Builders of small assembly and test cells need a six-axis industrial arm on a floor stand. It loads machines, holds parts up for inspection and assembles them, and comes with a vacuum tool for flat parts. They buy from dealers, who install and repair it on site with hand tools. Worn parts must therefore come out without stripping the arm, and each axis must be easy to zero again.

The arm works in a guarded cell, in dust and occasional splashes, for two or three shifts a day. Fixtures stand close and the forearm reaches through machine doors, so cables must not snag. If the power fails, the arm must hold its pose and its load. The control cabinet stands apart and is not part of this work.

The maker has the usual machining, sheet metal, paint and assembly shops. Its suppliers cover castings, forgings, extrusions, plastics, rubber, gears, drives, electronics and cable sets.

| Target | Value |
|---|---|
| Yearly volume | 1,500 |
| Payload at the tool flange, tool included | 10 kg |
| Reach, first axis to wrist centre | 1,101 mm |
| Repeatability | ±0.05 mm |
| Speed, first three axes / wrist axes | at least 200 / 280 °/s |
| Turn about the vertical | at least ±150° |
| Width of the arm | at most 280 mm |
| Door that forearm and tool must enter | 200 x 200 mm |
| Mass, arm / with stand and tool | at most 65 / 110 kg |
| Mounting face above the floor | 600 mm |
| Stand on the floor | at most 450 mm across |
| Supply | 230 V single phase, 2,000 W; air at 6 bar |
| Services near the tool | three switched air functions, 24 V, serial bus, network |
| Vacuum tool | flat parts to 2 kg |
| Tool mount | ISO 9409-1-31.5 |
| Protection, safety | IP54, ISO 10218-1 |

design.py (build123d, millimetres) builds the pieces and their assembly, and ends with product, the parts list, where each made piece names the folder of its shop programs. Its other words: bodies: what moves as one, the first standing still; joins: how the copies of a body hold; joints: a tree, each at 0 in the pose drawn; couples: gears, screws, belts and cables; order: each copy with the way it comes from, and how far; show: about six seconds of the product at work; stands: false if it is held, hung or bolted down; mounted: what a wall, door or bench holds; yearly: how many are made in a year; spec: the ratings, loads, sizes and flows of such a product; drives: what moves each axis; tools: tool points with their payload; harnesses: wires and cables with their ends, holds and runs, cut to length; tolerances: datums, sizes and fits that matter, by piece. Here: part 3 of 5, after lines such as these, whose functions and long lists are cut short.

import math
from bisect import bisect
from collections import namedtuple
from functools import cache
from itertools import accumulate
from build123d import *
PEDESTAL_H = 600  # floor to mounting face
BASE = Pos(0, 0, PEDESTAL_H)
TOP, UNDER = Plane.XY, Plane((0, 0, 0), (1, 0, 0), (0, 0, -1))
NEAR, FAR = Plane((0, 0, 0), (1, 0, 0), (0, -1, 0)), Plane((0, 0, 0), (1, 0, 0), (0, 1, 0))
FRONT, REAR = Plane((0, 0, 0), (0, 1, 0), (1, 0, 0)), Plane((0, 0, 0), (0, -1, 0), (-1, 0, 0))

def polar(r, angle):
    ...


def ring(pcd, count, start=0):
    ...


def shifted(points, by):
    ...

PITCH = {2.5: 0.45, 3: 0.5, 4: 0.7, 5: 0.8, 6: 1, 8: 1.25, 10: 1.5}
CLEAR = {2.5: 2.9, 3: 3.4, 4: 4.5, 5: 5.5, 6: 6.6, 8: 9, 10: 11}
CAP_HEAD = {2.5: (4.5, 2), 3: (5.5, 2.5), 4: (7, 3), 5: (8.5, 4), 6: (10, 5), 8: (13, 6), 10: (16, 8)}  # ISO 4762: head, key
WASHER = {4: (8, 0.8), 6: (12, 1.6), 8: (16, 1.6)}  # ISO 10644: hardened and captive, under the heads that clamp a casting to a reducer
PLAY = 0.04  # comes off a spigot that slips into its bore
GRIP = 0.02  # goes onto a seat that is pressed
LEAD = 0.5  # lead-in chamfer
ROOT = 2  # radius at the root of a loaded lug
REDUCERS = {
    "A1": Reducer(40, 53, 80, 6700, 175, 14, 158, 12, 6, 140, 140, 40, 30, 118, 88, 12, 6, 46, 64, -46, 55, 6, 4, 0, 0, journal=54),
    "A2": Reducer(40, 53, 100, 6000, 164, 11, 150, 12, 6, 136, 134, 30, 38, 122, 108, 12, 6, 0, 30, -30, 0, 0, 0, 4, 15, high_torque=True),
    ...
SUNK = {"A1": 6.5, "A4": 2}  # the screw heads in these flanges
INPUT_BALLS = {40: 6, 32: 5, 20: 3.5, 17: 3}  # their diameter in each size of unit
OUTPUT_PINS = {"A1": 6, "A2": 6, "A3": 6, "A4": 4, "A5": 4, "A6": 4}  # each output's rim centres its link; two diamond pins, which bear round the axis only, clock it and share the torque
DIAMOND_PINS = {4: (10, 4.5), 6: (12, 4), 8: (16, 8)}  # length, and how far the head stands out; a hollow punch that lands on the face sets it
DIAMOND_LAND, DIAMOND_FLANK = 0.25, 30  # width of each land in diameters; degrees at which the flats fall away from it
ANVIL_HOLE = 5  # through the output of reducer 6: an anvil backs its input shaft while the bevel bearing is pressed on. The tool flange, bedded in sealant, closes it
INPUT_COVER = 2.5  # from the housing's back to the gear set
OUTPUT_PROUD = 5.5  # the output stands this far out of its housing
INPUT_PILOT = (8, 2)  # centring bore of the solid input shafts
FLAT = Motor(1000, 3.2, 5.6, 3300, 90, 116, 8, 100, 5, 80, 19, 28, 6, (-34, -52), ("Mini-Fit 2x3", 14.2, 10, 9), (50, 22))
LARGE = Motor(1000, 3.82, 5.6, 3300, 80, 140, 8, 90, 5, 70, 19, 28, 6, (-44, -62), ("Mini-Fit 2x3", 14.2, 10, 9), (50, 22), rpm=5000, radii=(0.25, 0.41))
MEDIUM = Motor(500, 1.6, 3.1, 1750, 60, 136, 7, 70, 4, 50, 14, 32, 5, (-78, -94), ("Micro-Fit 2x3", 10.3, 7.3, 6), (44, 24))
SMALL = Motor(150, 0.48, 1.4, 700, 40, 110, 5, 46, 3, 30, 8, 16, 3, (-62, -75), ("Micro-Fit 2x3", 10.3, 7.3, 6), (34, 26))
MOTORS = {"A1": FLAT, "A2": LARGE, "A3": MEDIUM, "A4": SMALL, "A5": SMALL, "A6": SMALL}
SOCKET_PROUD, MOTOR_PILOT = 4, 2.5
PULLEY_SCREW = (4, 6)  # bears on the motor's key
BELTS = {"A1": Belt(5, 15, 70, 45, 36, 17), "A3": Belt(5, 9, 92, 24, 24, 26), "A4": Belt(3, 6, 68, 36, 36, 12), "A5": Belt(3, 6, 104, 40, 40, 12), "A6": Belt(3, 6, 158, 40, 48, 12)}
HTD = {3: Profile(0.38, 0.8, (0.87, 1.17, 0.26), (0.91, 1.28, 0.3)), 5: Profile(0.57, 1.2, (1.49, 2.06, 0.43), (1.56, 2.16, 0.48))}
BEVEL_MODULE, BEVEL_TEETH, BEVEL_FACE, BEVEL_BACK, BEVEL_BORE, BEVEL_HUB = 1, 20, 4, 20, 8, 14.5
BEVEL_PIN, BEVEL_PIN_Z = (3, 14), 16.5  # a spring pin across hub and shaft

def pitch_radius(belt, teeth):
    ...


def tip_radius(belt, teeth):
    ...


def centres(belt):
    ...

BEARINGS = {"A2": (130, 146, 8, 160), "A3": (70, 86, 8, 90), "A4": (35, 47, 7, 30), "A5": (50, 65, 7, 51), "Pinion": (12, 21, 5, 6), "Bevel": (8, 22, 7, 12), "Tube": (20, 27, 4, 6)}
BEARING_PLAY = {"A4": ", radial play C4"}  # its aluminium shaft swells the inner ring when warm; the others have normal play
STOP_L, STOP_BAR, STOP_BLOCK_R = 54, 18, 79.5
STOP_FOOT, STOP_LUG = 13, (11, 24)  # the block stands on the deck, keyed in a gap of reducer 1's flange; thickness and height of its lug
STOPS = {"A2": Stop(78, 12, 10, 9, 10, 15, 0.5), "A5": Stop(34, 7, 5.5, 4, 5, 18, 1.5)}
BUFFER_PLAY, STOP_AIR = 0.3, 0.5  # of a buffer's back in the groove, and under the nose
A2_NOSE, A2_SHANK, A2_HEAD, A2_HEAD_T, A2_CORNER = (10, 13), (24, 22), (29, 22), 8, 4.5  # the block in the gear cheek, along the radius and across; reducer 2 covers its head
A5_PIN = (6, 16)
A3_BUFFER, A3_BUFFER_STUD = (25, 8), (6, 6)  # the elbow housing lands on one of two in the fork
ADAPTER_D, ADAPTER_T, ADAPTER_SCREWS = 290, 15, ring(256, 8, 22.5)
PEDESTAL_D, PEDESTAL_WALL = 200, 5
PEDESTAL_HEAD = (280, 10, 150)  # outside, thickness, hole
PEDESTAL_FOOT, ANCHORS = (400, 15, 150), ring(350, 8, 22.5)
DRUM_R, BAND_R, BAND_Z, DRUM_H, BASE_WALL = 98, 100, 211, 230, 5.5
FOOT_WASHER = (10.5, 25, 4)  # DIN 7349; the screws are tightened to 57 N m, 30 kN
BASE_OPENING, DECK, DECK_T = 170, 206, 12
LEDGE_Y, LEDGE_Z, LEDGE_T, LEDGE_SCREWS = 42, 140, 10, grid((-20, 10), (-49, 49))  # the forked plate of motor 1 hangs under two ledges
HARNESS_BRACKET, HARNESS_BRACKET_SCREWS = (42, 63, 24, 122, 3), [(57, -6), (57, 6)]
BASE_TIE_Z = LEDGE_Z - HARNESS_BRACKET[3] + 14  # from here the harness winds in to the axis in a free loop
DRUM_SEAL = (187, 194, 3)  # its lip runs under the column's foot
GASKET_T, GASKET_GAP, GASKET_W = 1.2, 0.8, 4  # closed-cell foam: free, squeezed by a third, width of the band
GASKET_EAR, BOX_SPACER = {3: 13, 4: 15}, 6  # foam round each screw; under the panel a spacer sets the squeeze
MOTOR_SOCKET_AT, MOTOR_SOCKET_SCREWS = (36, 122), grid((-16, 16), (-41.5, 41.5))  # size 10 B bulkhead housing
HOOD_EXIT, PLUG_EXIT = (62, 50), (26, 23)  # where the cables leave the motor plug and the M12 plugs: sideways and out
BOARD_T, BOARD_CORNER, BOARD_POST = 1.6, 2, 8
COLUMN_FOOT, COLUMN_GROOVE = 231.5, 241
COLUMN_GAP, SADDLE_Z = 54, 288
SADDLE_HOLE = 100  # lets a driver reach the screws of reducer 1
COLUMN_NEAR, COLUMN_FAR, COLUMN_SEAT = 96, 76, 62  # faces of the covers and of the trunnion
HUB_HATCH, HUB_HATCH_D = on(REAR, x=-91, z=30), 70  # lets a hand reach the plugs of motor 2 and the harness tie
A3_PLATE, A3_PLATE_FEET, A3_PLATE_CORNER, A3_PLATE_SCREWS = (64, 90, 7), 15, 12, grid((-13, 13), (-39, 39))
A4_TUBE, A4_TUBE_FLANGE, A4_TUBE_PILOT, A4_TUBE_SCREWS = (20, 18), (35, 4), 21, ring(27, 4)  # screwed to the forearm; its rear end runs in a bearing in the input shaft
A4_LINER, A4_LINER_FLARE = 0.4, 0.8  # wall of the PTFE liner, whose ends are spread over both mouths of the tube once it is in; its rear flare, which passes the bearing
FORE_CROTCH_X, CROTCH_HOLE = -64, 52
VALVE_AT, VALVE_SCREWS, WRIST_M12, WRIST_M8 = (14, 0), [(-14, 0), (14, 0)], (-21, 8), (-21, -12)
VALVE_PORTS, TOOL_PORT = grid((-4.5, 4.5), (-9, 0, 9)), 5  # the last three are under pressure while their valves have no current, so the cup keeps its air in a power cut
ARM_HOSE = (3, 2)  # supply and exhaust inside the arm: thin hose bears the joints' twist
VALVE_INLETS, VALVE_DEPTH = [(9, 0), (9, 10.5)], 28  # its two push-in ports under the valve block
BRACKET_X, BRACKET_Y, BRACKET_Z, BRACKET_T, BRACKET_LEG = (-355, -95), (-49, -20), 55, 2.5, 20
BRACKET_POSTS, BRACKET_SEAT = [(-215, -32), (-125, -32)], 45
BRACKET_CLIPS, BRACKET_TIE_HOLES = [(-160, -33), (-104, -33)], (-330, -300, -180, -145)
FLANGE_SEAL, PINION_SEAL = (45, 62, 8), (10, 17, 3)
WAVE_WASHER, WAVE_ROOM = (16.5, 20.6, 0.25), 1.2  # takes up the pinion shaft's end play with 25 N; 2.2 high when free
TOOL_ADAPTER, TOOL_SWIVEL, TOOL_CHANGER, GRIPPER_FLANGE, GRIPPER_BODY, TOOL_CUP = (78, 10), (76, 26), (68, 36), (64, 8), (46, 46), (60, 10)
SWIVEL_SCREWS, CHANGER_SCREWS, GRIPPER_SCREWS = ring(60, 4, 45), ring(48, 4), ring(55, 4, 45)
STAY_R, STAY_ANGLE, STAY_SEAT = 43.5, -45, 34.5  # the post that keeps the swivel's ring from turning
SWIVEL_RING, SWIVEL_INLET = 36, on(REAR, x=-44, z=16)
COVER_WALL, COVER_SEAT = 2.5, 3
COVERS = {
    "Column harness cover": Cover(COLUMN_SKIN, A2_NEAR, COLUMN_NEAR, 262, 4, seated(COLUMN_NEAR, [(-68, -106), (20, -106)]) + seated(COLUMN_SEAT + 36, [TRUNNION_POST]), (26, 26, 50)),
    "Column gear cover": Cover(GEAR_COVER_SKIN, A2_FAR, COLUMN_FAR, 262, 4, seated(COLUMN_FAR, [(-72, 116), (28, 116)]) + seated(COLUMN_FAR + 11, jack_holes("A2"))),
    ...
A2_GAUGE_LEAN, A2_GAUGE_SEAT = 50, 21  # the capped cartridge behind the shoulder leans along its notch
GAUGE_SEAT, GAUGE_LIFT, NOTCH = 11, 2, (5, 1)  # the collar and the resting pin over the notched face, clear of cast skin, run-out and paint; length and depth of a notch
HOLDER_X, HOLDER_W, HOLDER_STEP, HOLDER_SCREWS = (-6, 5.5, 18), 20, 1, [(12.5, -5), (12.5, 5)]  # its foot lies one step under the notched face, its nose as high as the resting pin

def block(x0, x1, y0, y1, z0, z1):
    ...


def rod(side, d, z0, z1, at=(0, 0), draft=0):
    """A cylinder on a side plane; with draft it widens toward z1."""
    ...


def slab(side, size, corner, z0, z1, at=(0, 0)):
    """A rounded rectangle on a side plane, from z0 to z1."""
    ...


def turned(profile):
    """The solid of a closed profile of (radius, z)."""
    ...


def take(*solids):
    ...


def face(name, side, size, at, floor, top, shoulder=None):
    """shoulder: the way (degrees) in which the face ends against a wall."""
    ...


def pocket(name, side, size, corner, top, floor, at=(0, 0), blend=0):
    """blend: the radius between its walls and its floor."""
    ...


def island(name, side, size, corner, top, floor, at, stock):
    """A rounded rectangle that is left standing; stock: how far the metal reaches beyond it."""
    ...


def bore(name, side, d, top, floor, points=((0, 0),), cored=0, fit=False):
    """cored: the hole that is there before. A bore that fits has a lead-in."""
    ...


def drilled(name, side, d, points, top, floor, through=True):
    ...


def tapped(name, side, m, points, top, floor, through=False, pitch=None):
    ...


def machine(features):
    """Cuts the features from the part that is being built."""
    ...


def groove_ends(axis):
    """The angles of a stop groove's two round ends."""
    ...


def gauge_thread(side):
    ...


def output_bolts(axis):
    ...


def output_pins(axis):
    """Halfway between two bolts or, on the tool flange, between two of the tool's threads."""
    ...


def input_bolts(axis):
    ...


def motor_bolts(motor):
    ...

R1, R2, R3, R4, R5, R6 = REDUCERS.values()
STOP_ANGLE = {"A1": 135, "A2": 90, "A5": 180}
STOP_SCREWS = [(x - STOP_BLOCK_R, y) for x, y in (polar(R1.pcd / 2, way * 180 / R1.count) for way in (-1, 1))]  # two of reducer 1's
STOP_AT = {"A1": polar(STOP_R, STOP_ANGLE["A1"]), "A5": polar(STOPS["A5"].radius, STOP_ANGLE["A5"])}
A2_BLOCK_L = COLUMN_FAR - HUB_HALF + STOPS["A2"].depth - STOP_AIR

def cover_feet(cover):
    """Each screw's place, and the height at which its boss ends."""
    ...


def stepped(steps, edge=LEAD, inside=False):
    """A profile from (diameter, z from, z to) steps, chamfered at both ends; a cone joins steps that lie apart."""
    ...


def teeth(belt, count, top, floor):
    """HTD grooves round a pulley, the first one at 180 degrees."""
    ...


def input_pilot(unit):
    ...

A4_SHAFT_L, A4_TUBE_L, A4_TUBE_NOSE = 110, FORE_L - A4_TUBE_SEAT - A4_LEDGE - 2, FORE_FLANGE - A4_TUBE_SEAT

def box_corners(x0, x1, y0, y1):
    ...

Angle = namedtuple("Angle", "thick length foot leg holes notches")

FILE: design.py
ANGLES = {
    "Harness bracket": Angle(HARNESS_BRACKET[4], HARNESS_BRACKET[2], HARNESS_BRACKET[1] - HARNESS_BRACKET[0], HARNESS_BRACKET[3],
                             [(HARNESS_BRACKET[2] / 2 + y, x - HARNESS_BRACKET[0], CLEAR[4]) for x, y in HARNESS_BRACKET_SCREWS], [(HARNESS_BRACKET[2] / 2, LEDGE_Z - BASE_TIE_Z + z, 5) for z in (-6, 6)]),
    "Line bracket": Angle(BRACKET_T, BRACKET_X[1] - BRACKET_X[0], BRACKET_Y[1] - BRACKET_Y[0], BRACKET_LEG,
                          [(x - BRACKET_X[0], y - BRACKET_Y[0], CLEAR[5]) for x, y in BRACKET_POSTS + BRACKET_CLIPS], [(x - BRACKET_X[0], 15, 4) for x in BRACKET_TIE_HOLES]),
}


def make_angle(name):
    thick, length, foot, leg, holes, notches = ANGLES[name]
    with BuildPart() as angle:
        with BuildSketch(Plane.YZ):
            Polygon((0, 0), (foot, 0), (foot, thick), (thick, thick), (thick, leg), (0, leg), align=None)
            fillet(vertices().sort_by_distance((thick, thick, 0))[0], thick)
            fillet(vertices().sort_by_distance((0, 0, 0))[0], 2 * thick)
        extrude(amount=length)
        take([rod(TOP, d, -1, thick + 1, (x, y)) for x, y, d in holes] + [rod(NEAR, d, -thick - 1, 1, (x, z)) for x, z, d in notches])
    return angle.part


TUBES = {"Pedestal tube": (PEDESTAL_D, PEDESTAL_WALL, PEDESTAL_H - ADAPTER_T - PEDESTAL_HEAD[1] - PEDESTAL_FOOT[1])}


def make_tube(name):
    d, wall, length = TUBES[name]
    with BuildPart() as tube:
        with BuildSketch():
            Circle(d / 2)
            Circle(d / 2 - wall, mode=Mode.SUBTRACT)
        extrude(amount=length)
    return tube.part


STOP_BLOCK_FEATURES = [*[pocket("lug", TOP, (36, 32), 7, STOP_LUG[1], STOP_FOOT, (0, way * (STOP_LUG[0] / 2 + 16)), ROOT) for way in (-1, 1)],
                       bore("screw heads", TOP, 10.5, STOP_FOOT, R1.flange - SUNK["A1"], STOP_SCREWS), drilled("screws", TOP, CLEAR[R1.m], STOP_SCREWS, R1.flange - SUNK["A1"], 0)]
A2_BLOCK_FEATURES = [island("head", TOP, A2_HEAD, A2_CORNER, 0, -A2_HEAD_T, ((A2_HEAD[0] - A2_NOSE[0]) / 2, 0), 4),
                     island("shank", UNDER, A2_SHANK, A2_CORNER, A2_BLOCK_L, A2_HEAD_T, ((A2_SHANK[0] - A2_NOSE[0]) / 2, 0), 8),
                     *[pocket("nose", UNDER, size, 7, A2_BLOCK_L, COLUMN_FAR - COLUMN_GAP, at, ROOT)
                       for size, at in (((22, 34), (A2_NOSE[0] / 2 + 11, 0)), *(((30, 16), (0, way * (A2_NOSE[1] / 2 + 8))) for way in (-1, 1)))]]
A3_PLATE_FEATURES = [pocket("room for the motor", UNDER, (A3_PLATE[0] + 24, MEDIUM.side + 2), 11, A3_PLATE_FEET, 0), bore("motor's pilot", TOP, MEDIUM.pilot + 0.3, A3_PLATE[2], -1),
                     tapped("motor", TOP, MEDIUM.m, motor_bolts(MEDIUM), A3_PLATE[2], 0, True),
                     *[pocket("slot", TOP, (10, 6), 2.75, A3_PLATE[2], -A3_PLATE_FEET - 0.5, at) for at in A3_PLATE_SCREWS]]
HOLDER_FEATURES = [pocket("step", UNDER, (20, 36), 7, HOLDER_STEP, -GAUGE_LIFT, (HOLDER_X[1] - 10, 0)), gauge_thread(TOP),
                   bore("screw heads", TOP, 6, GAUGE_SEAT, 5.5, HOLDER_SCREWS), drilled("screws", TOP, CLEAR[3], HOLDER_SCREWS, 5.5, -HOLDER_STEP)]


def make_stop_block():
    with BuildPart() as stop:
        with BuildSketch():
            Rectangle(STOP_BAR, STOP_L)
        extrude(amount=STOP_LUG[1])
        machine(STOP_BLOCK_FEATURES)
    return stop.part


def make_a2_stop_block():
    """z = 0 is its head's top, and x runs outward from the middle of its nose."""
    with BuildPart() as stop:
        with BuildSketch():
            with Locations(((A2_HEAD[0] - A2_NOSE[0]) / 2, 0)):
                Rectangle(A2_HEAD[0] + 3, A2_HEAD[1] + 3)
        extrude(amount=-A2_BLOCK_L)
        machine(A2_BLOCK_FEATURES)
    return stop.part


def buffer_outline(axis):
    """The round back lies on the origin and the joint's axis toward -x; the neck follows the groove toward +y and ends in the shape of the nose."""
    stop = STOPS[axis]
    with BuildSketch() as outline:
        with Locations((-stop.radius, 0)):
            Circle(stop.radius + stop.neck / 2)
            Circle(stop.radius - stop.neck / 2, mode=Mode.SUBTRACT)
            Polygon((0, 0), (2 * stop.radius, 0), polar(2 * stop.radius, stop.reach), align=None, mode=Mode.INTERSECT)
            with PolarLocations(stop.radius, 1, stop.reach):
                if axis == "A2":
                    Rectangle(2 * stop.width, A2_NOSE[1], mode=Mode.SUBTRACT)
                else:
                    Circle((A5_PIN[0] + BUFFER_PLAY) / 2, mode=Mode.SUBTRACT)
        Circle((stop.width - BUFFER_PLAY) / 2)
    return outline.sketch


def make_groove_buffer(axis):
    with BuildPart() as buffer:
        extrude(buffer_outline(axis), STOPS[axis].thick, dir=(0, 0, 1))
    return buffer.part


def make_a3_motor_plate():
    """z = 0 is the face that the motor bears on."""
    with BuildPart() as plate:
        with BuildSketch(TOP.offset(-A3_PLATE_FEET)):
            RectangleRounded(*A3_PLATE[:2], A3_PLATE_CORNER)
        extrude(amount=A3_PLATE_FEET + A3_PLATE[2])
        machine(A3_PLATE_FEATURES)
    return plate.part


def make_gauge_holder():
    with BuildPart() as holder:
        with BuildSketch(TOP.offset(-HOLDER_STEP)):
            Polygon(*box_corners(HOLDER_X[0], HOLDER_X[2], -HOLDER_W / 2, HOLDER_W / 2), align=None)
        extrude(amount=GAUGE_SEAT + HOLDER_STEP)
        machine(HOLDER_FEATURES)
    return holder.part


def make_board(size, holes):
    with BuildPart() as board:
        with BuildSketch():
            RectangleRounded(*size, BOARD_CORNER)
            with Locations(holes):
                Circle(1.6, mode=Mode.SUBTRACT)
        extrude(amount=BOARD_T)
    return board.part


# ---------------------------------------------------------------- bought units
def make_revolved(profile, features=()):
    with BuildPart() as part:
        with BuildSketch(Plane.XZ):
            Polygon(*profile, align=None)
        revolve(axis=Axis.Z)
        machine(features)
    return part.part


def reducer_levels(unit):
    """Underside of the output disc, lower end, rows and half height of the rollers, mouth and radius of the flexspline, end of its teeth, radius of the shaft."""
    mouth, cup, top = INPUT_COVER - unit.depth, 2.54 * unit.size / 2, unit.out_z - OUTPUT_PROUD
    disc = mouth + unit.cup
    race = top - 0.2 * unit.rows * (unit.depth + unit.out_z) if unit.out_d / 2 > cup + 5 else disc  # a wide bearing reaches down round the cup
    row = (top - race) / unit.rows
    return disc, (race, [race + (k + 0.5) * row for k in range(unit.rows)], 0.3 * row), mouth, cup, mouth + 0.4 * unit.cup, unit.bore / 2 + 4 if unit.bore else unit.in_d / 2


def roller_tracks(r, rows, vee):
    return [spot for z in rows for spot in ((r, z - vee), (r + vee, z), (r, z + vee))]


def input_boss(unit):
    """Radius and top of the back cover's bearing boss, and the end of the journal."""
    ball, (disc, *_, shaft) = INPUT_BALLS[unit.size], reducer_levels(unit)
    return shaft + ball + 1.5, ball + 2.5 - unit.depth, disc + ball + 2.5


def input_balls(unit, play=0):
    """The row of balls in the back cover and, if there is one, the row on the journal."""
    ball, (disc, *_, shaft) = INPUT_BALLS[unit.size], reducer_levels(unit)
    rows = [(shaft, -unit.depth)] + [(unit.journal / 2, disc)] * bool(unit.journal)
    return [turned(shifted(ring(ball + 2 * play, 8, 22.5), (r + 0.35 * ball, z + ball / 2 + 1.25))) for r, z in rows]


def input_thread(unit):
    return 5.2 if unit.bore else 2 * unit.in_m


def output_thread(unit):
    return min(2 * unit.out_m, unit.out_z - reducer_levels(unit)[0] - 1)


def make_reducer_housing(axis):
    """Circular spline, outer race of the crossed rollers, and back cover with its bearing."""
    unit, gap = REDUCERS[axis], 0.05
    disc, (race, rows, vee), mouth, cup, mesh, shaft = reducer_levels(unit)
    body, back, out, top = (unit.body - PLAY) / 2, (unit.back - PLAY) / 2, unit.out_d / 2 + gap, unit.out_z - OUTPUT_PROUD
    step, bolts, (boss, boss_top, _) = race + math.copysign(0.7, cup - out), ring(unit.pcd, unit.count, 180 / unit.count), input_boss(unit)
    with BuildPart() as housing:
        add(turned([(shaft + gap, -unit.depth), (back - LEAD, -unit.depth), (back, LEAD - unit.depth), (back, 0), (unit.od / 2, 0), (unit.od / 2, unit.flange), (body, unit.flange),
                    (body, top - LEAD), (body - LEAD, top), (out, top), *roller_tracks(out, rows, vee)[::-1], (out, step), (cup + 0.7, step),
                    (cup + 0.7, mesh), (cup + 0.2, mesh), (cup + 0.2, mouth - 0.5), (boss, mouth - 0.5), (boss, boss_top), (shaft + gap, boss_top)]))
        take(input_balls(unit, gap)[0])
        machine([drilled("flange", TOP, CLEAR[unit.m], bolts, unit.flange, 0)])
        if unit.jack:
            machine([drilled("jack threads", TOP, unit.jack, ring(unit.pcd, 3), unit.flange, 0)])
        if axis in SUNK:
            machine([bore("screw heads", TOP, CAP_HEAD[unit.m][0] + 0.5, unit.flange, unit.flange - SUNK[axis], bolts)])
        if axis == "A1":
            machine([face("gap for the stop block", TOP, (STOP_BAR + 0.2, STOP_L + 0.2), (STOP_BLOCK_R, 0), 0, unit.flange)])
    return housing.part


def make_reducer_output(axis):
    """Output disc with its rollers and the flexspline's cup. That of A2 carries its motor."""
    unit, pin, gap = REDUCERS[axis], OUTPUT_PINS[axis], 0.05
    disc, (race, rows, vee), mouth, cup, _, shaft = reducer_levels(unit)
    out, hole = unit.out_d / 2 - PLAY / 2, shaft + gap if unit.bore or not unit.in_m else 0
    skirt = [(cup + 1, disc + 0.5), (cup + 1, race), (out, race)] if race < disc else [(out, disc + 0.5)]
    with BuildPart() as output:
        add(turned([(hole, disc), (cup - 1, disc), (cup - 1, mouth), (cup, mouth), (cup, disc + 0.5), *skirt, *roller_tracks(out, rows, vee),
                    (out, unit.out_z - LEAD), (out - LEAD, unit.out_z), (hole, unit.out_z)]))
        if unit.journal:
            take(rod(TOP, unit.journal + 2 * gap, disc, input_boss(unit)[2] + 0.5), input_balls(unit, gap)[1])
        machine([drilled("threads", TOP, unit.out_m, output_bolts(axis), unit.out_z, unit.out_z - output_thread(unit)),
                 drilled("dowels", TOP, pin, output_pins(axis), unit.out_z, unit.out_z - DIAMOND_PINS[pin][0] / 2)])
        if axis == "A2":
            machine([bore("motor's pilot", TOP, LARGE.pilot, unit.out_z, unit.out_z - MOTOR_PILOT - 0.5, fit=True),
                     drilled("motor threads", TOP, LARGE.m, motor_bolts(LARGE), unit.out_z, unit.out_z - 2 * LARGE.m)])
        if axis == "A6":
            machine([drilled("way for the anvil", TOP, ANVIL_HOLE, [(0, 0)], unit.out_z, disc)])
    return output.part


def make_reducer_input(axis):
    """Wave generator, dished round the bearing boss, on its shaft with the rows of balls."""
    unit = REDUCERS[axis]
    disc, _, mouth, cup, mesh, shaft = reducer_levels(unit)
    boss, boss_top, journal_end = input_boss(unit)
    top, web = unit.out_z - 1 if unit.bore else disc - 0.1 if unit.in_m else unit.out_z - MOTOR_PILOT - 1, max(mesh + 1, boss_top + 3.5)
    collar = [(unit.in_d / 2, -unit.depth - 0.4), (shaft, -unit.depth - 0.4)] if unit.bore else []
    with BuildPart() as part:
        add(turned([(unit.bore / 2, unit.in_z), (unit.in_d / 2, unit.in_z), *collar, (shaft, boss_top + 0.5), (boss + 0.5, boss_top + 0.5), (boss + 0.5, mouth - 0.4),
                    (cup - 1.2, mouth - 0.4), (cup - 1.2, mesh), (boss + 2, web), (shaft, web), (shaft, top), (unit.bore / 2, top)]))
        if unit.journal and not unit.bore:
            add(rod(TOP, unit.journal, top, journal_end))
        add(input_balls(unit))
        if unit.in_m:
            machine([drilled("threads", TOP, unit.in_m, input_bolts(axis), unit.in_z + input_thread(unit), unit.in_z), bore("pilot", UNDER, input_pilot(unit), -unit.in_z, -unit.in_z - INPUT_PILOT[1])])
        else:
            floor = unit.out_z - LARGE.shaft_l - 2
            take(rod(TOP, LARGE.shaft + PLAY, floor, top), block(0, LARGE.shaft / 2 + 2.8, -LARGE.key / 2, LARGE.key / 2, floor, top))
    return part.part


def motor_levels(motor):
    """Radius of the rotor, and of the rooms of brake and resolver; ends of the stator, brake and resolver."""
    body, (rotor, brake) = motor.length - motor.cap[1], motor.radii
    return rotor * motor.side, (brake * motor.side, motor.cap[0] / 2 - 2.5), [*(-body * share for share in (0.13, 0.66, 0.71, 0.94)), -body - 3, 6 - motor.length]


def make_motor_stator(motor):
    rotor, rooms, (front, back, _, brake, resolver, end) = motor_levels(motor)
    mouth, (power, signal) = motor.side / 2 + SOCKET_PROUD, motor.sockets
    with BuildPart() as stator:
        with BuildSketch():
            RectangleRounded(motor.side, motor.side, motor.m)
        extrude(amount=-motor.flange)
        with BuildSketch():
            RegularPolygon(motor.side / 2, 8, major_radius=False, rotation=22.5)
        extrude(amount=motor.cap[1] - motor.length)
        with BuildSketch():
            Circle(motor.cap[0] / 2)
        extrude(amount=-motor.length)
        fillet(stator.faces().sort_by(Axis.Z)[0].edges(), 3)
        add([rod(TOP, motor.pilot - PLAY, 0, MOTOR_PILOT), block(0, mouth, -8, 8, signal - 6, power + 7)])
        take(rod(TOP, motor.shaft + 0.1, end - 3, 3), rod(TOP, 2 * rotor + 1, back, front + 0.1), rod(TOP, 2 * rooms[0], brake, back), rod(TOP, 2 * rooms[1], end, resolver))
        take(block(mouth - motor.plug[3], mouth, -motor.plug[1] / 2, motor.plug[1] / 2, power - motor.plug[2] / 2, power + motor.plug[2] / 2),
             block(mouth - 4.5, mouth, -7.2, 7.2, signal - 2.7, signal + 2.7))  # keyed power socket and DF11 resolver socket
        with Locations(motor_bolts(motor)):
            Hole(CLEAR[motor.m] / 2)
    return stator.part


def key_top(motor):
    return motor.shaft / 2 + 0.4 * motor.key


def make_motor_rotor(motor):
    rotor, rooms, (front, back, brake, _, resolver, end) = motor_levels(motor)
    with BuildPart() as part:
        add(turned([(0, end - 2.9), *stepped([(motor.shaft, end - 2.9, motor.shaft_l)]), (0, motor.shaft_l)]))
        add([rod(TOP, 2 * rotor, back + 2, front), rod(TOP, 2 * rooms[0] - 4, brake + 0.2, brake + 2), rod(TOP, 1.6 * rotor, end + 1, resolver - 1)])  # magnets, brake disc, resolver rotor
        add(block(0, key_top(motor), -motor.key / 2, motor.key / 2, motor.shaft_l / 2, motor.shaft_l - 1))  # key, DIN 6885
    return part.part


def make_motor_ring(motor, which):
    """The brake's coil body (0) or the resolver's stator (1)."""
    rotor, rooms, levels = motor_levels(motor)
    hole, (top, floor) = 0.8 * rotor + 0.5, levels[2 + 2 * which:4 + 2 * which]
    return make_revolved([(hole, floor), (rooms[which], floor), (rooms[which], top), (hole, top)])


def make_motor_pulley(axis):
    """Flanged and keyed, with a thread over the key; the belt's middle is at z = 0."""
    belt, motor = BELTS[axis], MOTORS[axis]
    tip, half = tip_radius(belt, belt.driver), belt.width / 2 + 0.5
    with BuildPart() as pulley:
        Cylinder(tip, 2 * half)
        machine([teeth(belt, belt.driver, half, -half)])
        with Locations((0, 0, half + 0.5), (0, 0, -half - 0.5)):
            Cylinder(tip + 2, 1)
        Hole((motor.shaft + PLAY / 2) / 2)
        take(block(0, motor.shaft / 2 + 0.45 * motor.key, -motor.key / 2, motor.key / 2, -20, 20), rod(FRONT, PULLEY_SCREW[0], 0, tip + 1))
    return pulley.part


def make_belt(axis):
    """The driven pulley is at the origin, the motor's along +x."""
    belt = BELTS[axis]
    land, back, (round_r, high, root), _ = HTD[belt.pitch]
    r1, r2, apart = pitch_radius(belt, belt.driven), pitch_radius(belt, belt.driver), centres(belt)
    lean = math.asin((r1 - r2) / apart)
    wrap, run = r1 * (math.pi / 2 + lean), apart * math.cos(lean)

    def spot(s, out):  # s along the upper half from behind the driven pulley, out from the pitch line
        if s < wrap:
            return -(r1 + out) * math.cos(s / r1), (r1 + out) * math.sin(s / r1)
        if s < wrap + run:
            return (r1 + out) * math.sin(lean) + (s - wrap) * math.cos(lean), (r1 + out) * math.cos(lean) - (s - wrap) * math.sin(lean)
        turn = lean + (s - wrap - run) / r2
        return apart + (r2 + out) * math.sin(turn), (r2 + out) * math.cos(turn)

    foot = round_r + root / 2
    tooth = [(-foot, 0), (-round_r, root), (0, high), (round_r, root), (foot, 0)]  # along the belt, and depth
    upper = [[spot(k * belt.pitch + along, -land - deep) for along, deep in tooth] for k in range(belt.teeth // 2 + 1)]
    row = upper + [[(x, -y) for x, y in points[::-1]] for points in upper[-2:0:-1]]
    inside = Wire([edge for points, after in zip(row, row[1:] + row[:1])
                   for edge in (Edge.make_line(*points[:2]), Edge.make_three_point_arc(*points[1:4]), Edge.make_line(*points[3:]), Edge.make_line(points[-1], after[0]))])
    (x1, y1), (x2, y2) = spot(wrap, back), spot(wrap + run, back)
    with BuildPart() as part:
        with BuildSketch():
            with BuildLine():
                Line((x1, y1), (x2, y2))
                ThreePointArc((x2, y2), (apart + r2 + back, 0), (x2, -y2))
                Line((x2, -y2), (x1, -y1))
                ThreePointArc((x1, -y1), (-r1 - back, 0), (x1, y1))
            make_face()
            add(Face(inside), mode=Mode.SUBTRACT)
        extrude(amount=belt.width / 2, both=True)
    return part.part


def make_bevel_gear():
    """A mitre gear with its cone's apex at the origin and its hub along +z."""
    r, m, s = BEVEL_MODULE * BEVEL_TEETH / 2, BEVEL_MODULE, math.sqrt(0.5)
    toe = 1 - BEVEL_FACE * s / r
    flank = [(-1.4, 0.84), (-0.6, 0.84), (0, 0.72), (0.5, 0.54), (1, 0.28)]  # height and half thickness, in modules
    heel = [Vector(r + h * m * s, way * t * m, r - h * m * s) for way in (1, -1) for h, t in flank[::way]]
    root = (r - 1.25 * m * s, r + 1.25 * m * s)
    tooth = Solid.make_loft([Wire.make_polygon([p * share for p in heel]) for share in (toe + 0.01, 1)], ruled=True)
    with BuildPart() as gear:
        add(turned([(BEVEL_BORE / 2, root[1] * toe), (root[0] * toe, root[1] * toe), (root[0] * 1.02, root[1] * 1.02), (BEVEL_HUB / 2, 13), (BEVEL_HUB / 2, BEVEL_BACK), (BEVEL_BORE / 2, BEVEL_BACK)]))
        with PolarLocations(0, BEVEL_TEETH, 180 / BEVEL_TEETH):
            add(tooth)
        take(rod(FRONT, BEVEL_PIN[0], -BEVEL_HUB, BEVEL_HUB, (0, BEVEL_PIN_Z)))
    return gear.part


def make_bearing_ring(name, outer):
    """The inner ring carries the row of balls."""
    d, od, width, _ = BEARINGS[name]
    middle, ball = (d + od) / 4, (od - d) / 8
    low, high = (middle + 0.6 * ball, od / 2) if outer else (d / 2, middle - 0.6 * ball)
    with BuildPart() as part:
        with BuildSketch(Plane.XZ):
            with Locations(((low + high) / 2, width / 2)):
                Rectangle(high - low, width)
            chamfer(vertices(), 0.3)
            with Locations((middle, width / 2)):
                Circle(ball + 0.03 * outer, mode=Mode.SUBTRACT if outer else Mode.ADD)
        revolve(axis=Axis.Z)
    return part.part


def make_shaft_seal(d, od, w):
    """The air side is at z = 0."""
    r, out, t = d / 2, od / 2, w / 4
    return make_revolved([(r + t, 0), (out, 0), (out, w - 0.6), (out - 0.2, w), (out - t, w), (out - t, t), (r + 1.5 * t, t), (r + 1.5 * t, w - t / 4), (r + t, w - t / 4), (r, w - 1.25 * t), (r + 0.8 * t, t)])


def make_drum_seal():
    """Its lip leans outward, against the column's foot."""
    r, out, w = DRUM_SEAL[0] / 2, DRUM_SEAL[1] / 2, DRUM_SEAL[2]
    lip = w + COLUMN_FOOT - DRUM_H + 0.2
    return make_revolved([(r, 0), (out, 0), (out, w - 0.5), (r + 1.5, w - 0.5), (out + 0.3, lip - 0.5), (out, lip), (r, w - 0.3)])


def make_buffer(d, high, stud):
    return make_revolved([(0, -stud[1]), (stud[0] / 2, -stud[1]), (stud[0] / 2, 0), (d / 2, 0), (d / 2, high - LEAD), (d / 2 - LEAD, high), (0, high)])


def make_wave_washer():
    """Three waves, pressed 0.15 into the faces on both sides."""
    d, od, thick = WAVE_WASHER
    rise = WAVE_ROOM + 0.3 - thick
    heights = {angle: rise * math.sin(math.radians(1.5 * angle)) ** 2 - 0.15 for angle in range(0, 121, 10)}
    wave = Solid.make_loft([Wire.make_polygon([(*polar(r, angle), z) for r, z in box_corners(d / 2, od / 2, low, low + thick)]) for angle, low in heights.items()])
    with BuildPart() as washer:
        with PolarLocations(0, 3):
            add(wave)
    return washer.part


def make_cap(d, thick):
    """A rubber cap that is pushed into a cast hole until its bead springs out behind the wall."""
    r = d / 2 + 0.6
    return make_revolved([(0, 0), (r, 0), (r, -thick), (r + 0.5, -thick - 0.5), (r - 1.5, -thick - 2.5), (r - 4, -thick - 2.5), (r - 4, -2.5), (0, -2.5)])


def hexagon(across, z0, z1):
    return Solid.extrude(Face(Wire.make_polygon([(x, y, z0) for x, y in ring(across / math.cos(math.pi / 6), 6)])), (0, 0, z1 - z0))


def make_cap_screw(m, length):
    head, key = CAP_HEAD[m]
    tip = min(0.12 * m, 0.6)
    with BuildPart() as screw:
        add(turned([(0, -length), (m / 2 - tip, -length), (m / 2, tip - length), (m / 2, 0), (head / 2, 0), (head / 2, 0.9 * m), (0.45 * head, m), (0, m)]))
        take(hexagon(key, 0.45 * m, m))
    return screw.part


def make_washer_screw(m, length):
    """z = 0 is the underside of the washer."""
    od, thick = WASHER[m]
    with BuildPart() as screw:
        add([Pos(0, 0, thick) * make_cap_screw(m, length), rod(TOP, od, 0, thick)])
    return screw.part


def make_set_screw(m, length):
    with BuildPart() as screw:
        add(turned([(0, -length), (0.38 * m, -length), (m / 2, 0.12 * m - length), (m / 2, 0), (0, 0)]))
        take(hexagon(m / 2, -0.4 * length, 0))
    return screw.part


def make_lock_nut():
    """ISO 7040 M5."""
    with BuildPart() as nut:
        add([hexagon(8, 0, 4.7), turned([(0, 4.7), (3.75, 4.7), (3.2, 6.2), (0, 6.2)])])
        Hole(2.5)
    return nut.part


def make_washer(d, od, thick):
    return make_revolved([(d / 2, 0), (od / 2, 0), (od / 2, thick), (d / 2, thick)])


def make_dowel(d, length):
    return make_revolved([(0, 0), *stepped([(d, 0, length)], d / 10), (0, length)])


def make_diamond_pin(d):
    """The shank stands on z = 0; the head's two lands look along y."""
    (length, head), land, slant = DIAMOND_PINS[d], DIAMOND_LAND * d / 2, math.tan(math.radians(DIAMOND_FLANK))
    neck, reach = length - head - LEAD, math.sqrt((d - PLAY) ** 2 / 4 - land ** 2) + land / slant
    with BuildPart() as pin:
        add(turned([(0, 0), *stepped([(d + GRIP, 0, neck), (d - PLAY, neck, length)], d / 10), (0, length)]))
        with BuildSketch(TOP.offset(neck)):
            Circle(d)
            Polygon((slant * reach, 0), (0, reach), (-slant * reach, 0), (0, -reach), align=None, mode=Mode.SUBTRACT)
        extrude(amount=length - neck, mode=Mode.SUBTRACT)
    return pin.part

def make_tube_liner():
    lining, out, end = A4_TUBE[1] / 2 - A4_LINER, A4_TUBE[1] / 2, A4_TUBE_L + 0.5
    flare = [(out, end - A4_LINER_FLARE), (out + A4_LINER_FLARE, end), (lining + A4_LINER_FLARE, end), (lining, end - A4_LINER_FLARE)]
    return make_revolved([(lining, A4_TUBE_NOSE - A4_LINER), (out + 1, A4_TUBE_NOSE - A4_LINER), (out + 1, A4_TUBE_NOSE), (out, A4_TUBE_NOSE), *flare])


def make_spring_pin(d, length):
    with BuildPart() as pin:
        add(make_dowel(d, length))
        take(rod(TOP, 0.6 * d, 0, length), block(0, d, -0.2, 0.2, 0, length))
    return pin.part


def make_post(m, length, stud):
    """A hexagon standoff with its stud below z = 0."""
    with BuildPart() as post:
        add([hexagon({3: 5.5, 4: 7, 5: 8, 6: 10}[m], 0, length), rod(TOP, m, -stud, 0)])
        take(rod(TOP, m, length - min(2.5 * m, length - 1.5), length))
    return post.part


def make_port_plug():
    return make_revolved([(0, -9), (1.6, -9), (2, -8.5), (2, 0), (3, 0), (3, 4), (0, 4)])


def clip_reach(d):
    """From a P-clip's screw to its bundle: along -x and up."""
    return d / 2 + 7, d / 2 + 2


def make_clip(d):
    reach, height = clip_reach(d)
    with BuildPart() as clip:
        with BuildSketch(Plane.XZ):
            with Locations((-reach, 0)):
                Rectangle(reach + 5.5, 1.6, align=(Align.MIN, Align.MIN))
            with Locations((-reach, height)):
                Circle(height - 0.05)
                Circle(d / 2, mode=Mode.SUBTRACT)
        extrude(amount=6, both=True)
        Hole(2.65)
    return clip.part


def gauge_pin(d):
    return [(0, GAUGE_LIFT), (d / 2, GAUGE_LIFT + d)]


def make_gauge_cartridge():
    """A spring holds the pin off the notched face, z = 0, until the probe is screwed on."""
    top = GAUGE_SEAT + 4
    return make_revolved([*gauge_pin(2), (1, GAUGE_LIFT + 2.5), (2.5, GAUGE_LIFT + 2.5), (2.5, GAUGE_SEAT), (4, GAUGE_SEAT), (4, top), (1, top), (1, top + 1.5), (0, top + 1.5)])


def make_capped_cartridge():
    cap = [(1, -7), (4, -7), (4, 0), (6.5, 0), (6.5, 36), (12, 40), (12, 52), (9, 56), (0, 56)]
    return make_revolved([*gauge_pin(2), *[(r, A2_GAUGE_SEAT + z) for r, z in cap]])


def make_round_socket(size, thread, across):
    """A front-mounted M12 or M8 socket; the panel's face is z = 0."""
    with BuildPart() as socket:
        add([hexagon(across, 0, 4), rod(TOP, thread, -8, 0), rod(TOP, size, 4, 13)])
        take(rod(TOP, size - 3, 7, 13))
    return socket.part


def make_round_plug():
    """An angled M12 plug, in its socket's coordinates; the cable leaves along +x."""
    with BuildPart() as plug:
        add(turned([(6, 5), (7.5, 5), (7.5, 16), (6.8, 17), (6.8, 28), (4.5, 31), (0, 31), (0, 13), (6, 13)]))
        add(rod(FRONT, 10, 0, PLUG_EXIT[0], (0, PLUG_EXIT[1])))
    return plug.part


def make_vent_plug():
    return make_revolved([(1.5, -6), (3, -6), (3, 0), (5.5, 0), (5.5, 7), (3.5, 10), (0, 10), (0, 6), (1.5, 6)])


def make_socket_cap(size):
    r = size / 2
    return make_revolved([(r, 6), (r + 1.5, 6), (r + 1.5, 14), (r + 0.5, 15), (0, 15), (0, 13), (r, 13)])


def make_push_in(thread, across, below, above):
    """A push-in fitting for a 4 mm hose; the face that it bears on is z = 0."""
    with BuildPart() as fitting:
        add([hexagon(across, 0, 5), rod(TOP, thread, -below, 0), rod(TOP, 9, 5, above)])
        Hole(1.25)
    return fitting.part


def make_motor_socket():
    with BuildPart() as socket:
        add([slab(TOP, (43, 93), 5, 0, 4), slab(TOP, (43, 73), 5, 4, 24), slab(TOP, (33, 63), 3, -14, 0)])
        add([slab(FRONT, (50, 10), 3, *span, (0, 22)) for span in ((21.5, 24), (-24, -21.5))])  # locking levers
        with Locations(MOTOR_SOCKET_SCREWS):
            Hole(CLEAR[4] / 2)
    return socket.part


def make_motor_plug():
    """The hood, in its socket's coordinates, with the gland pointing down."""
    with BuildPart() as plug:
        add(slab(TOP, (43, 73), 5, 24, 72))
        fillet(plug.faces().sort_by(Axis.Z)[-1].edges(), 4)
        add([rod(NEAR, 30, 30, 48, (0, HOOD_EXIT[1])), rod(NEAR, 24, 48, HOOD_EXIT[0], (0, HOOD_EXIT[1]))])
    return plug.part


def make_valve_block():
    """Three 5/2 valves under a manifold, whose six working ports stand up through the plate at z = 0; supply and exhaust enter from below."""
    with BuildPart() as valves:
        add([slab(TOP, (36, 32), 2, -10, 0), slab(TOP, (18, 28), 2, 0, 6), *[block(-18, 18, y - 5, y + 5, -26, -10) for y in (-10.5, 0, 10.5)]])
        add([rod(TOP, 8, 6, 12, at) for at in VALVE_PORTS])
        take([rod(TOP, 4, 2, 12, at) for at in VALVE_PORTS] + [rod(TOP, 3, -7, 0, at) for at in VALVE_SCREWS])
        add([rod(UNDER, 7, 26, VALVE_DEPTH, at) for at in VALVE_INLETS])
        take([rod(UNDER, ARM_HOSE[0], VALVE_DEPTH - 9, VALVE_DEPTH, at) for at in VALVE_INLETS])
        take(block(-15.1, -4.9, 8, 13, -26, -21.5))  # JST PH socket
    return valves.part


def make_tool_unit(size, screws, threads):
    """A round unit of the tool with a spigot, sunk through-screws and threads for the next one."""
    d, length = size
    r = d / 2
    return make_revolved([(0, -2), (8 - PLAY / 2, -2), (8 - PLAY / 2, 0), (r - 1, 0), (r, 1), (r, length / 2 - 0.6), (r - 0.6, length / 2), (r, length / 2 + 0.6), (r, length - 1),
                          (r - 1, length), (8, length), (8, length - 3), (0, length - 3)],
                         [bore("screw heads", TOP, 8, length, 13, screws), drilled("screws", TOP, CLEAR[4], screws, 13, 0), drilled("threads", TOP, 4, threads, length, length - 9)])


def make_swivel_ring():
    """The standing ring of the rotary union, with its push-in fitting and the eye for the stay."""
    r, out, middle = SWIVEL_RING + 0.03, TOOL_SWIVEL[0] / 2, TOOL_SWIVEL[1] / 2
    with BuildPart() as part:
        add(turned([(r, 1), (out, 1), (out, 2 * middle - 1), (r, 2 * middle - 1), (r, middle + 0.58), (r - 0.58, middle), (r, middle - 0.58)]))
        add([rod(TOP, 14, 1, 4, polar(STAY_R, STAY_ANGLE)), rod(SWIVEL_INLET, 9, -7, 0)])
        take(rod(TOP, 8.5, 0, 5, polar(STAY_R, STAY_ANGLE)))
    return part.part


def make_suction_cup():
    r, high = TOOL_CUP[0] / 2, TOOL_CUP[1]
    return make_revolved([(2, -8), (5, -8), (5, 0), (12, 0), (14, 3), (r, high - 1.5), (r, high), (r - 2, high), (12, high - 3.5), (2, high - 3.5)])


# ---------------------------------------------------------------- the pieces
WHITE, WHITE_PLASTIC = "#e4e5dc paint", "#e4e5dc plastic"
PIECES, PLACES, BODIES, JOINS = {}, {}, {"base": []}, []


def made(material, finish, *names):
    for name in names:
        PIECES[name] = {"folder": name.lower().replace(" ", "_"), "material": material, "finish": finish}


def bought(name, what, material, finish, grams, threads=()):
    PIECES[name] = {"bought": what, "material": material, "finish": finish, "grams": round(grams, 1), **({"threads": threads} if threads else {})}


def threads(m, points, z0, z1, male=False, pitch=None):
    return [{"male": male, "d": m, "pitch": pitch or PITCH[m], "from": [x, y, z0], "to": [x, y, z1]} for x, y in points] if m else []


def cross_thread(m, outside, inside, z):
    return [{"male": False, "d": m, "pitch": PITCH[m], "from": [outside, 0, z], "to": [inside, 0, z]}]


made("aluminium A356", WHITE, "Base", "Rear box", "Column", "Upper arm", "Elbow housing", "Forearm", "Wrist head")  # solution-treated and aged to T6 before machining
made("PC-ABS V0", WHITE_PLASTIC, *COVERS)
made("foam", "#77786f rubber", "Box gasket", *(name.replace("cover", "gasket") for name in COVERS))
made("mild steel S235", WHITE, "Pedestal foot", "Pedestal tube", "Pedestal head", "Adapter plate", "Line bracket")
made("mild steel S235", "zinc steel", "A1 motor plate", "A4 motor plate", "Wrist motor plate", "Harness bracket", "Plug plate")
made("aluminium 5052-H32", "aluminium", "Connector panel", "Interface plate", "Floor plate")
made("aluminium 7075-T6", "aluminium", "A2 trunnion", "A3 trunnion", "A1 pulley", "A3 pulley", "Wrist pulley", "A4 input shaft", "Wrist sleeve")
made("alloy steel 42CrMo4", "steel", "Pinion shaft", "Bevel shaft", "Tool flange", "Stop block", "A1 stop pin", "A2 stop block")  # from bar that is tempered to 900 MPa yield
made("aluminium 3003-H14", "aluminium", "A2 buffer", "A5 buffer")
made("stainless steel 304", "steel", "Sleeve shim", "Bevel shim")
made("acetal (POM)", "black plastic", "A1 cable tube", "A2 liner")
made("PTFE", "white plastic", "Tube liner")
PIECES["Tube liner"]["set"] = True
made("aluminium 6061-T6", "black paint", "Tool adapter")
made("aluminium 6061-T6", "aluminium", "Gripper body", "A4 cable tube", "Gauge holder", "A3 motor plate")
made("FR4", "green", "Resolver board", "Memory board")

ORIGIN = [(0, 0)]
FRAME = {FLAT: "Flat", LARGE: "Large", MEDIUM: "Medium", SMALL: "Small"}
POSTS = {"Board post": (3, BOARD_POST, 5), "Earth post": (4, 15, 6), "Cover post": (4, 30, 8), "Tie post": (4, 20, 4), "Bracket post": (5, BRACKET_Z - BRACKET_SEAT, 8), "Hub post": (6, 100, 9),
         "Elbow post": (4, 80, 4), "Long earth post": (4, 90, 6), "Swivel stay": (4, 60, 6)}
CLIPS = {"Column clip": 15, "Arm clip": 11, "Line clip": 4}
for axis, unit in REDUCERS.items():
    what = f"strain wave reducer, {'hollow ' * bool(unit.bore)}{'short ' * (unit.cup < unit.size)}{'high-torque ' * unit.high_torque}unit {unit.size} with {'double-row ' * (unit.rows > 1)}crossed roller bearing, "
    what += f"{'two input ball bearings' if unit.journal else 'input ball bearing'} and lip seals, {unit.ratio} to 1"
    for_motor = threads(LARGE.m * (axis == "A2"), motor_bolts(LARGE), unit.out_z, unit.out_z - 2 * LARGE.m)
    bought(f"{axis} reducer housing", what, "alloy steel", "grey steel", 0.48 * unit.grams, threads(unit.jack, ring(unit.pcd, 3), 0, unit.flange))
    bought(f"{axis} reducer output", what, "bearing steel", "bright steel", 0.25 * unit.grams, threads(unit.out_m, output_bolts(axis), unit.out_z, unit.out_z - output_thread(unit)) + for_motor)
    bought(f"{axis} wave generator", what, "alloy steel", "blackened steel", 0.27 * unit.grams, threads(unit.in_m, input_bolts(axis), unit.in_z, unit.in_z + input_thread(unit)))
for motor, frame in FRAME.items():
    what = f"AC servo motor {motor.side} mm, {motor.length} long, 230 V {motor.watts} W, {motor.torque} N m, {motor.rpm} rpm, with 24 V spring brake of {motor.torque} N m, resolver and thermistor"
    bought(f"{frame} motor stator", what, "aluminium, laminated steel, copper", "black paint", 0.67 * motor.grams)
    bought(f"{frame} motor rotor", what, "steel with magnets", "bright steel", 0.22 * motor.grams)
    bought(f"{frame} motor brake", what, "steel", "zinc steel", 0.09 * motor.grams)
    bought(f"{frame} motor resolver", what, "laminated steel, copper", "copper", 0.02 * motor.grams)
for axis, belt in BELTS.items():
    bought(f"{axis} belt", f"timing belt HTD {belt.pitch}M, {belt.width} wide, endless, {belt.teeth * belt.pitch} long", "rubber", "black rubber", belt.teeth * belt.pitch ** 2 * belt.width / 1250)
    bought(f"{axis} motor pulley", f"timing pulley HTD {belt.pitch}M, {belt.driver} teeth, {belt.width} mm belt, bore {MOTORS[axis].shaft}, keyway", "aluminium 6061", "aluminium",
           pitch_radius(belt, belt.driver) ** 2 * (belt.width + 3) / 135, cross_thread(PULLEY_SCREW[0], tip_radius(belt, belt.driver) - HTD[belt.pitch].groove[1], MOTORS[axis].shaft / 2, 0))
for name, (d, od, width, grams) in BEARINGS.items():
    for half in ("outer", "inner"):
        bought(f"{name} bearing {half} ring", f"{'deep groove' if name == 'Bevel' else 'thin section'} ball bearing {d} x {od} x {width}, sealed" + BEARING_PLAY.get(name, ""), "bearing steel", "ground steel", grams / 2)
for name, (m, length, stud) in POSTS.items():
    bought(name, f"male-female hexagon standoff M{m} x {length} + {stud}", "steel", "zinc steel", m * m * length / 50,
           threads(m, ORIGIN, 0, -stud, True) + threads(m, ORIGIN, length, length - min(2.5 * m, length - 1.5)))
for name, d in CLIPS.items():
    bought(name, f"cushioned harness clip for a {d} mm bundle, M5", "zinc steel", "zinc steel", d / 2)
bought("A5 stop pin", "hardened and ground parallel pin {} x {}, like ISO 8734, r6".format(*A5_PIN), "bearing steel", "ground steel", 3.6)
for d, (length, _) in DIAMOND_PINS.items():
    bought(f"Diamond pin {d}x{length}", f"hardened and ground diamond locating pin {d} x {length}, shank r6, head {d - PLAY}", "bearing steel", "ground steel", d * d * length / 180)
bought("Foot washer", "heavy plain washer DIN 7349, {} x {} x {}, hardened".format(*FOOT_WASHER), "steel", "zinc steel", 12.7)
bought("Wave washer", "wave spring washer {} x {} x {} for ball bearings, 25 N".format(*WAVE_WASHER), "spring steel", "blackened steel", 0.3)
PIECES["Wave washer"]["flexible"] = True
bought("A3 buffer", "polyurethane rubber buffer {} x {} with an M6 stud, 90 Shore A".format(*A3_BUFFER), "rubber and steel", "light grey rubber", 12, threads(A3_BUFFER_STUD[0], ORIGIN, 0, -A3_BUFFER_STUD[1], True))
bought("Bevel gear", "mitre bevel gear, module 1, 20 teeth, bore 8, cross-drilled, hardened and lapped", "case-hardened steel", "blackened steel", 14)
bought("Spring pin", "slotted spring pin ISO 8752, {} x {}".format(*BEVEL_PIN), "spring steel", "blackened steel", 0.5)
bought("Flange seal", "rotary shaft seal 45 x 62 x 8, type A, nbr", "rubber", "black rubber", 24)
bought("Pinion seal", "rotary shaft seal {} x {} x {}, fkm".format(*PINION_SEAL), "rubber", "black rubber", 1)
bought("Drum seal", "axial lip seal {} x {} x {}, nbr".format(*DRUM_SEAL), "rubber", "black rubber", 9)
bought("Hub cap", f"rubber sealing cap for a {HUB_HATCH_D} mm hole", "rubber NBR", "light grey rubber", 18)
bought("Saddle cap", f"rubber sealing cap for a {SADDLE_HOLE} mm hole", "rubber NBR", "light grey rubber", 30)
bought("Fork cap", f"rubber sealing cap for a {CROTCH_HOLE} mm hole", "rubber NBR", "light grey rubber", 9)
bought("Port plug", "blanking plug for a 4 mm push-in port", "nylon", "black plastic", 0.3)
bought("Gasket spacer", f"spacer washer 4.3 x {BOX_SPACER} x {GASKET_GAP}", "stainless steel", "steel", 0.1)
bought("Gauge cartridge", "zeroing gauge cartridge M5 with sprung pin, 5 mm stroke", "stainless steel", "steel", 3, threads(5, ORIGIN, GAUGE_SEAT, GAUGE_LIFT + 2.5, True))
bought("Capped cartridge", "zeroing gauge cartridge M8 with sprung pin and protective cap", "steel, nylon", "black plastic", 30, threads(8, ORIGIN, A2_GAUGE_SEAT, A2_GAUGE_SEAT - 7, True))
# No two sockets on the panel take the same plug.
for name, poles in (("M12", 8), ("Data", 12)):
    bought(f"{name} socket", f"screw-in flange connector M12, A-coded, {poles} poles with leads, 30 V 1.5 A", "brass", "nickel", 18, threads(16, ORIGIN, 0, -8, True, 1) + threads(12, ORIGIN, 4, 13, True, 1))
    bought(f"{name} plug", f"moulded elbow plug M12, A-coded, {poles} poles, 30 V 1.5 A", "nylon, brass", "black plastic", 22, threads(12, ORIGIN, 5, 13, False, 1))
for name, coding in (("M8", "A"), ("Network", "D")):
    bought(f"{name} socket", f"circular connector M8, {coding}-coded, 4 pins, panel, front mount, 30 V, 3 A", "brass", "nickel", 8, threads(10, ORIGIN, 0, -8, True, 1) + threads(8, ORIGIN, 4, 13, True, 1))
for size in (12, 8):
    bought(f"M{size} cap", f"screw-on dust cap M{size} x 1", "nylon", "black plastic", size / 12, threads(size, ORIGIN, 6, 13, False, 1))
bought("Earth lock washer", "serrated contact lock washer for an M4 earth stud", "spring steel", "zinc steel", 0.3)
bought("Vent plug", "pressure-equalising vent plug M6 with membrane", "nylon", "black plastic", 1, threads(6, ORIGIN, 0, -6, True))
bought("Air union", "push-in pneumatic bulkhead union M10 x 1, reducing from 4 mm to 3 mm tube, 10 bar", "brass", "nickel", 10, threads(10, ORIGIN, 0, -12, True, 1))
bought("Ejector", "inline vacuum ejector M5, push-in 4 mm tube", "aluminium", "black paint", 8, threads(5, ORIGIN, 0, -4, True))
for name, finish, grams in (("Motor socket", "grey paint", 180), ("Motor plug", "light grey paint", 260)):
    bought(name, "heavy-duty connector size 10 B, 42 pins and earth, 250 V 10 A, bulkhead housing with hood", "die-cast aluminium", finish, grams)
bought("Valve block", "pneumatic valve block, three 5/2 solenoid valves with spring return, 24 V DC 0.5 W, push-in ports: six for 4 mm hose, supply and exhaust for 3 mm hose", "aluminium", "grey plastic", 110, threads(3, VALVE_SCREWS, 0, -7))
what = "rotary air feed-through for robot tools, 76 x 26, 8 bar"
bought("Swivel ring", what, "aluminium", "aluminium", 40)
bought("Swivel rotor", what, "aluminium", "aluminium", 260, threads(4, CHANGER_SCREWS, TOOL_SWIVEL[1], TOOL_SWIVEL[1] - 9))
bought("Tool changer", "manual tool changer 68 x 36 with air feed-through, locked", "aluminium", "black paint", 340, threads(4, GRIPPER_SCREWS, TOOL_CHANGER[1], TOOL_CHANGER[1] - 9))
bought("Suction cup", "vacuum suction cup 60 mm, flat, nitrile, M10 male, 95 N", "aluminium and nitrile", "black rubber", 25, threads(10, ORIGIN, 0, -8, True))


# ---------------------------------------------------------------- where each copy goes, in the order of assembly
def at(link, side, z=0, u=0, v=0, turn=0):
    """A place on a side plane of a link."""
    return link * side.location * Pos(u, v, z) * Rot(0, 0, turn)


def point(place, x=0, y=0, z=0):
    return [round(c, 4) for c in (place * Pos(x, y, z)).position]


def way(place, x=0, y=0, z=1):
    return [round(c, 7) for c in ((place * Pos(x, y, z)).position - place.position).normalized()]


def fit(piece, body, *places):
    """Enters copies of a piece on a body, and gives their names."""
    known = PLACES.setdefault(piece, [])
    names = [f"{piece}-{len(known) + k + 1}" for k in range(len(places))]
    known += places
    BODIES.setdefault(body, []).extend(names)
    return names


def standard(piece, size, body, *places):
    PIECES[piece] = {"bought": size, "finish": "blackened steel" if "crew" in piece else "steel"}
    return fit(piece, body, *places)


def put(names, place, travel=40, sense=1):
    """A step: the copies come in along the place's z, from its + side or its - side."""
    return {"put": names, "from": way(place, z=sense), "travel": travel}


def step(piece, body, place, travel=40, sense=1):
    return put(fit(piece, body, place), place, travel, sense)


def screws(m, length, body, place, points):
    return put(standard(f"Screw M{m}x{length}", f"ISO4762 M{m}x{length}", body, *[place * Pos(u, v) for u, v in points]), place, length + 2)


def washer_screws(axis, length, body, place):
    """The screws that clamp a casting to a reducer's output."""
    m = REDUCERS[axis].out_m
    piece = f"Washer screw M{m}x{length}"
    bought(piece, f"socket head cap screw M{m} x {length}, 12.9, with captive hardened washer, ISO 10644", "alloy steel", "blackened steel", m * m * (length + 3 * m) / 175, threads(m, ORIGIN, 0, WASHER[m][1] - length, True))
    return put(fit(piece, body, *[place * Pos(u, v) for u, v in output_bolts(axis)]), place, length + 2)


def dowels(d, length, body, place, points, host, sense=1):
    names = standard(f"Dowel {d}x{length}", f"ISO2338 {d}x{length}", body, *[place * Pos(u, v) for u, v in points])
    JOINS.extend([name, host, "press"] for name in names)
    return put(names, place, length + 2, sense)


def joined(done, host, how):
    JOINS.extend([name, host, how] for name in done["put"])
    return done


def diamond_pins(d, body, place, points, host, sense=1, centre=(0, 0)):
    """Pressed in with retaining compound. place: the host's face; the heads look along its z or against it, their lands across the line to the centre that locates the joint."""
    length, head = DIAMOND_PINS[d]
    spots = [place * Pos(u, v) * Rot(0, 0, math.degrees(math.atan2(v - centre[1], u - centre[0]))) * Rot(180 * (sense < 0), 0, 0) * Pos(0, 0, head - length) for u, v in points]
    return joined(joined(put(fit(f"Diamond pin {d}x{length}", body, *spots), place, length + 2, sense), host, "press"), host, "glue")


def link_pins(axis, body, place, host):
    """Pressed into the bare link, on an anvil, so that no force goes through the reducer's bearing. place: the face of its output, z outward."""
    return diamond_pins(OUTPUT_PINS[axis], body, place, output_pins(axis), host, -1)


def stop_pin(axis, body, place, host, travel, sense=1):
    """Pressed in with retaining compound."""
    return joined(joined(step(f"{axis} stop pin", body, place * Pos(*STOP_AT[axis]), travel, sense), host, "press"), host, "glue")


def groove_buffers(axis, body, place, host):
    """place: the face that the stop groove is cut in. The second buffer lies on its other side."""
    stop = STOPS[axis]
    first, last = (place * Rot(0, 0, angle) * Pos(stop.radius, 0, -stop.depth) for angle in groove_ends(axis))
    return joined(put(fit(f"{axis} buffer", body, first, last * Pos(0, 0, stop.thick) * FLIP), place), host, "glue")


def set_screw(m, length, body, place, travel):
    return put(standard(f"Set screw M{m}x{length}", f"ISO4026 M{m}x{length}", body, place), place, travel)


def earth_screw(name, body, place):
    """A screw of its own for one ring terminal, on a washer that bites through to the metal."""
    seat = place * Pos(0, 0, 0.8)
    steps = [step("Earth lock washer", body, place), screws(4, 6, body, seat, ORIGIN)]
    EARTHS[name] = steps[1]["put"][0], seat
    return steps


def group(name, steps, place, travel, sense=1):
    """What is built aside and then goes in as one."""
    return [{"group": name, "steps": [{"put": steps[0]["put"]}, *steps[1:]]}, put([f"@{name}"], place, travel, sense)]


FLIP = Rot(180, 0, 0)
MOTOR_AT, STATOR, ROTOR, MOTOR_PULLEY, EARTHS = {}, {}, {}, {}, {}


def reducer(axis, fixed, moving, housing, output, shaft):
    return fit(f"{axis} reducer housing", fixed, housing) + fit(f"{axis} reducer output", moving, output) + fit(f"{axis} wave generator", f"{axis} input", shaft)


def bearing(name, outer, inner, place, seat=None, housing=None):
    """seat, housing: the copy that the inner ring is pressed on, or the outer ring into."""
    names = fit(f"{name} bearing outer ring", outer, place) + fit(f"{name} bearing inner ring", inner, place)
    JOINS.extend([ring_name, host, "press"] for ring_name, host in zip(names, (housing, seat)) if host)
    return names


def servo(axis, body, rotor, place):
    frame = FRAME[MOTORS[axis]]
    names = [name for part in ("stator", "brake", "resolver") for name in fit(f"{frame} motor {part}", body, place)] + fit(f"{frame} motor rotor", rotor, place)
    MOTOR_AT[axis], STATOR[axis], ROTOR[axis] = place, names[0], names[-1]
    return names


def belt_motor(axis, body, place, plate, plate_place, screw):
    """A motor on its slotted plate, with its pulley slid over the key and locked by a set screw."""
    motor, pulley = MOTORS[axis], place * Pos(0, 0, BELTS[axis].middle)
    steps = [put(servo(axis, body, f"{axis} rotor", place), place), put(fit(plate, body, plate_place), place),
             screws(motor.m, screw, body, place * FLIP * Pos(0, 0, motor.flange), motor_bolts(motor)),
             step(f"{axis} motor pulley", f"{axis} rotor", pulley)]
    MOTOR_PULLEY[axis] = steps[-1]["put"][0]
    return [*steps, set_screw(*PULLEY_SCREW, f"{axis} rotor", at(pulley, FRONT, key_top(motor) + PULLEY_SCREW[1]), 22)]


def belt_on(axis, body, place):
    return {"put": fit(f"{axis} belt", body, place), "in_place": "threaded"}


def clip_on(piece, body, place, screw):
    return [step(piece, body, place, 70), screws(5, screw, body, place * Pos(0, 0, 1.6), ORIGIN)]


def cover_on(name, body, link):
    cover, steps = COVERS[name], []
    side, feet = at(link, cover.side), cover_feet(cover)
    for height in sorted({foot for _, foot in feet}):
        length = 2 * cover.m + 2 * (height == cover.face + GASKET_GAP)
        steps.append(screws(cover.m, length, body, side * Pos(0, 0, height + COVER_SEAT), [spot for spot, foot in feet if foot == height]))
    return [step(name.replace("cover", "gasket"), body, side * Pos(0, 0, cover.face - SQUEEZE), 60), put(fit(name, body, link), side, 60), *steps]


SQUEEZE = (GASKET_T - GASKET_GAP) / 2
PEDESTAL_TOP = PEDESTAL_H - ADAPTER_T
ARM = [{"put": fit("Base", "base", BASE)}]

# Axis 1: the reducer comes from above, the motor slides in from the rear. The screws that set the belt point up, and a ratchet reaches them from the rear opening.
place = at(BASE, TOP, DECK, turn=180)
pulley, housing = place * Pos(0, 0, R1.in_z) * FLIP, place * Rot(0, 0, STOP_ANGLE["A1"])
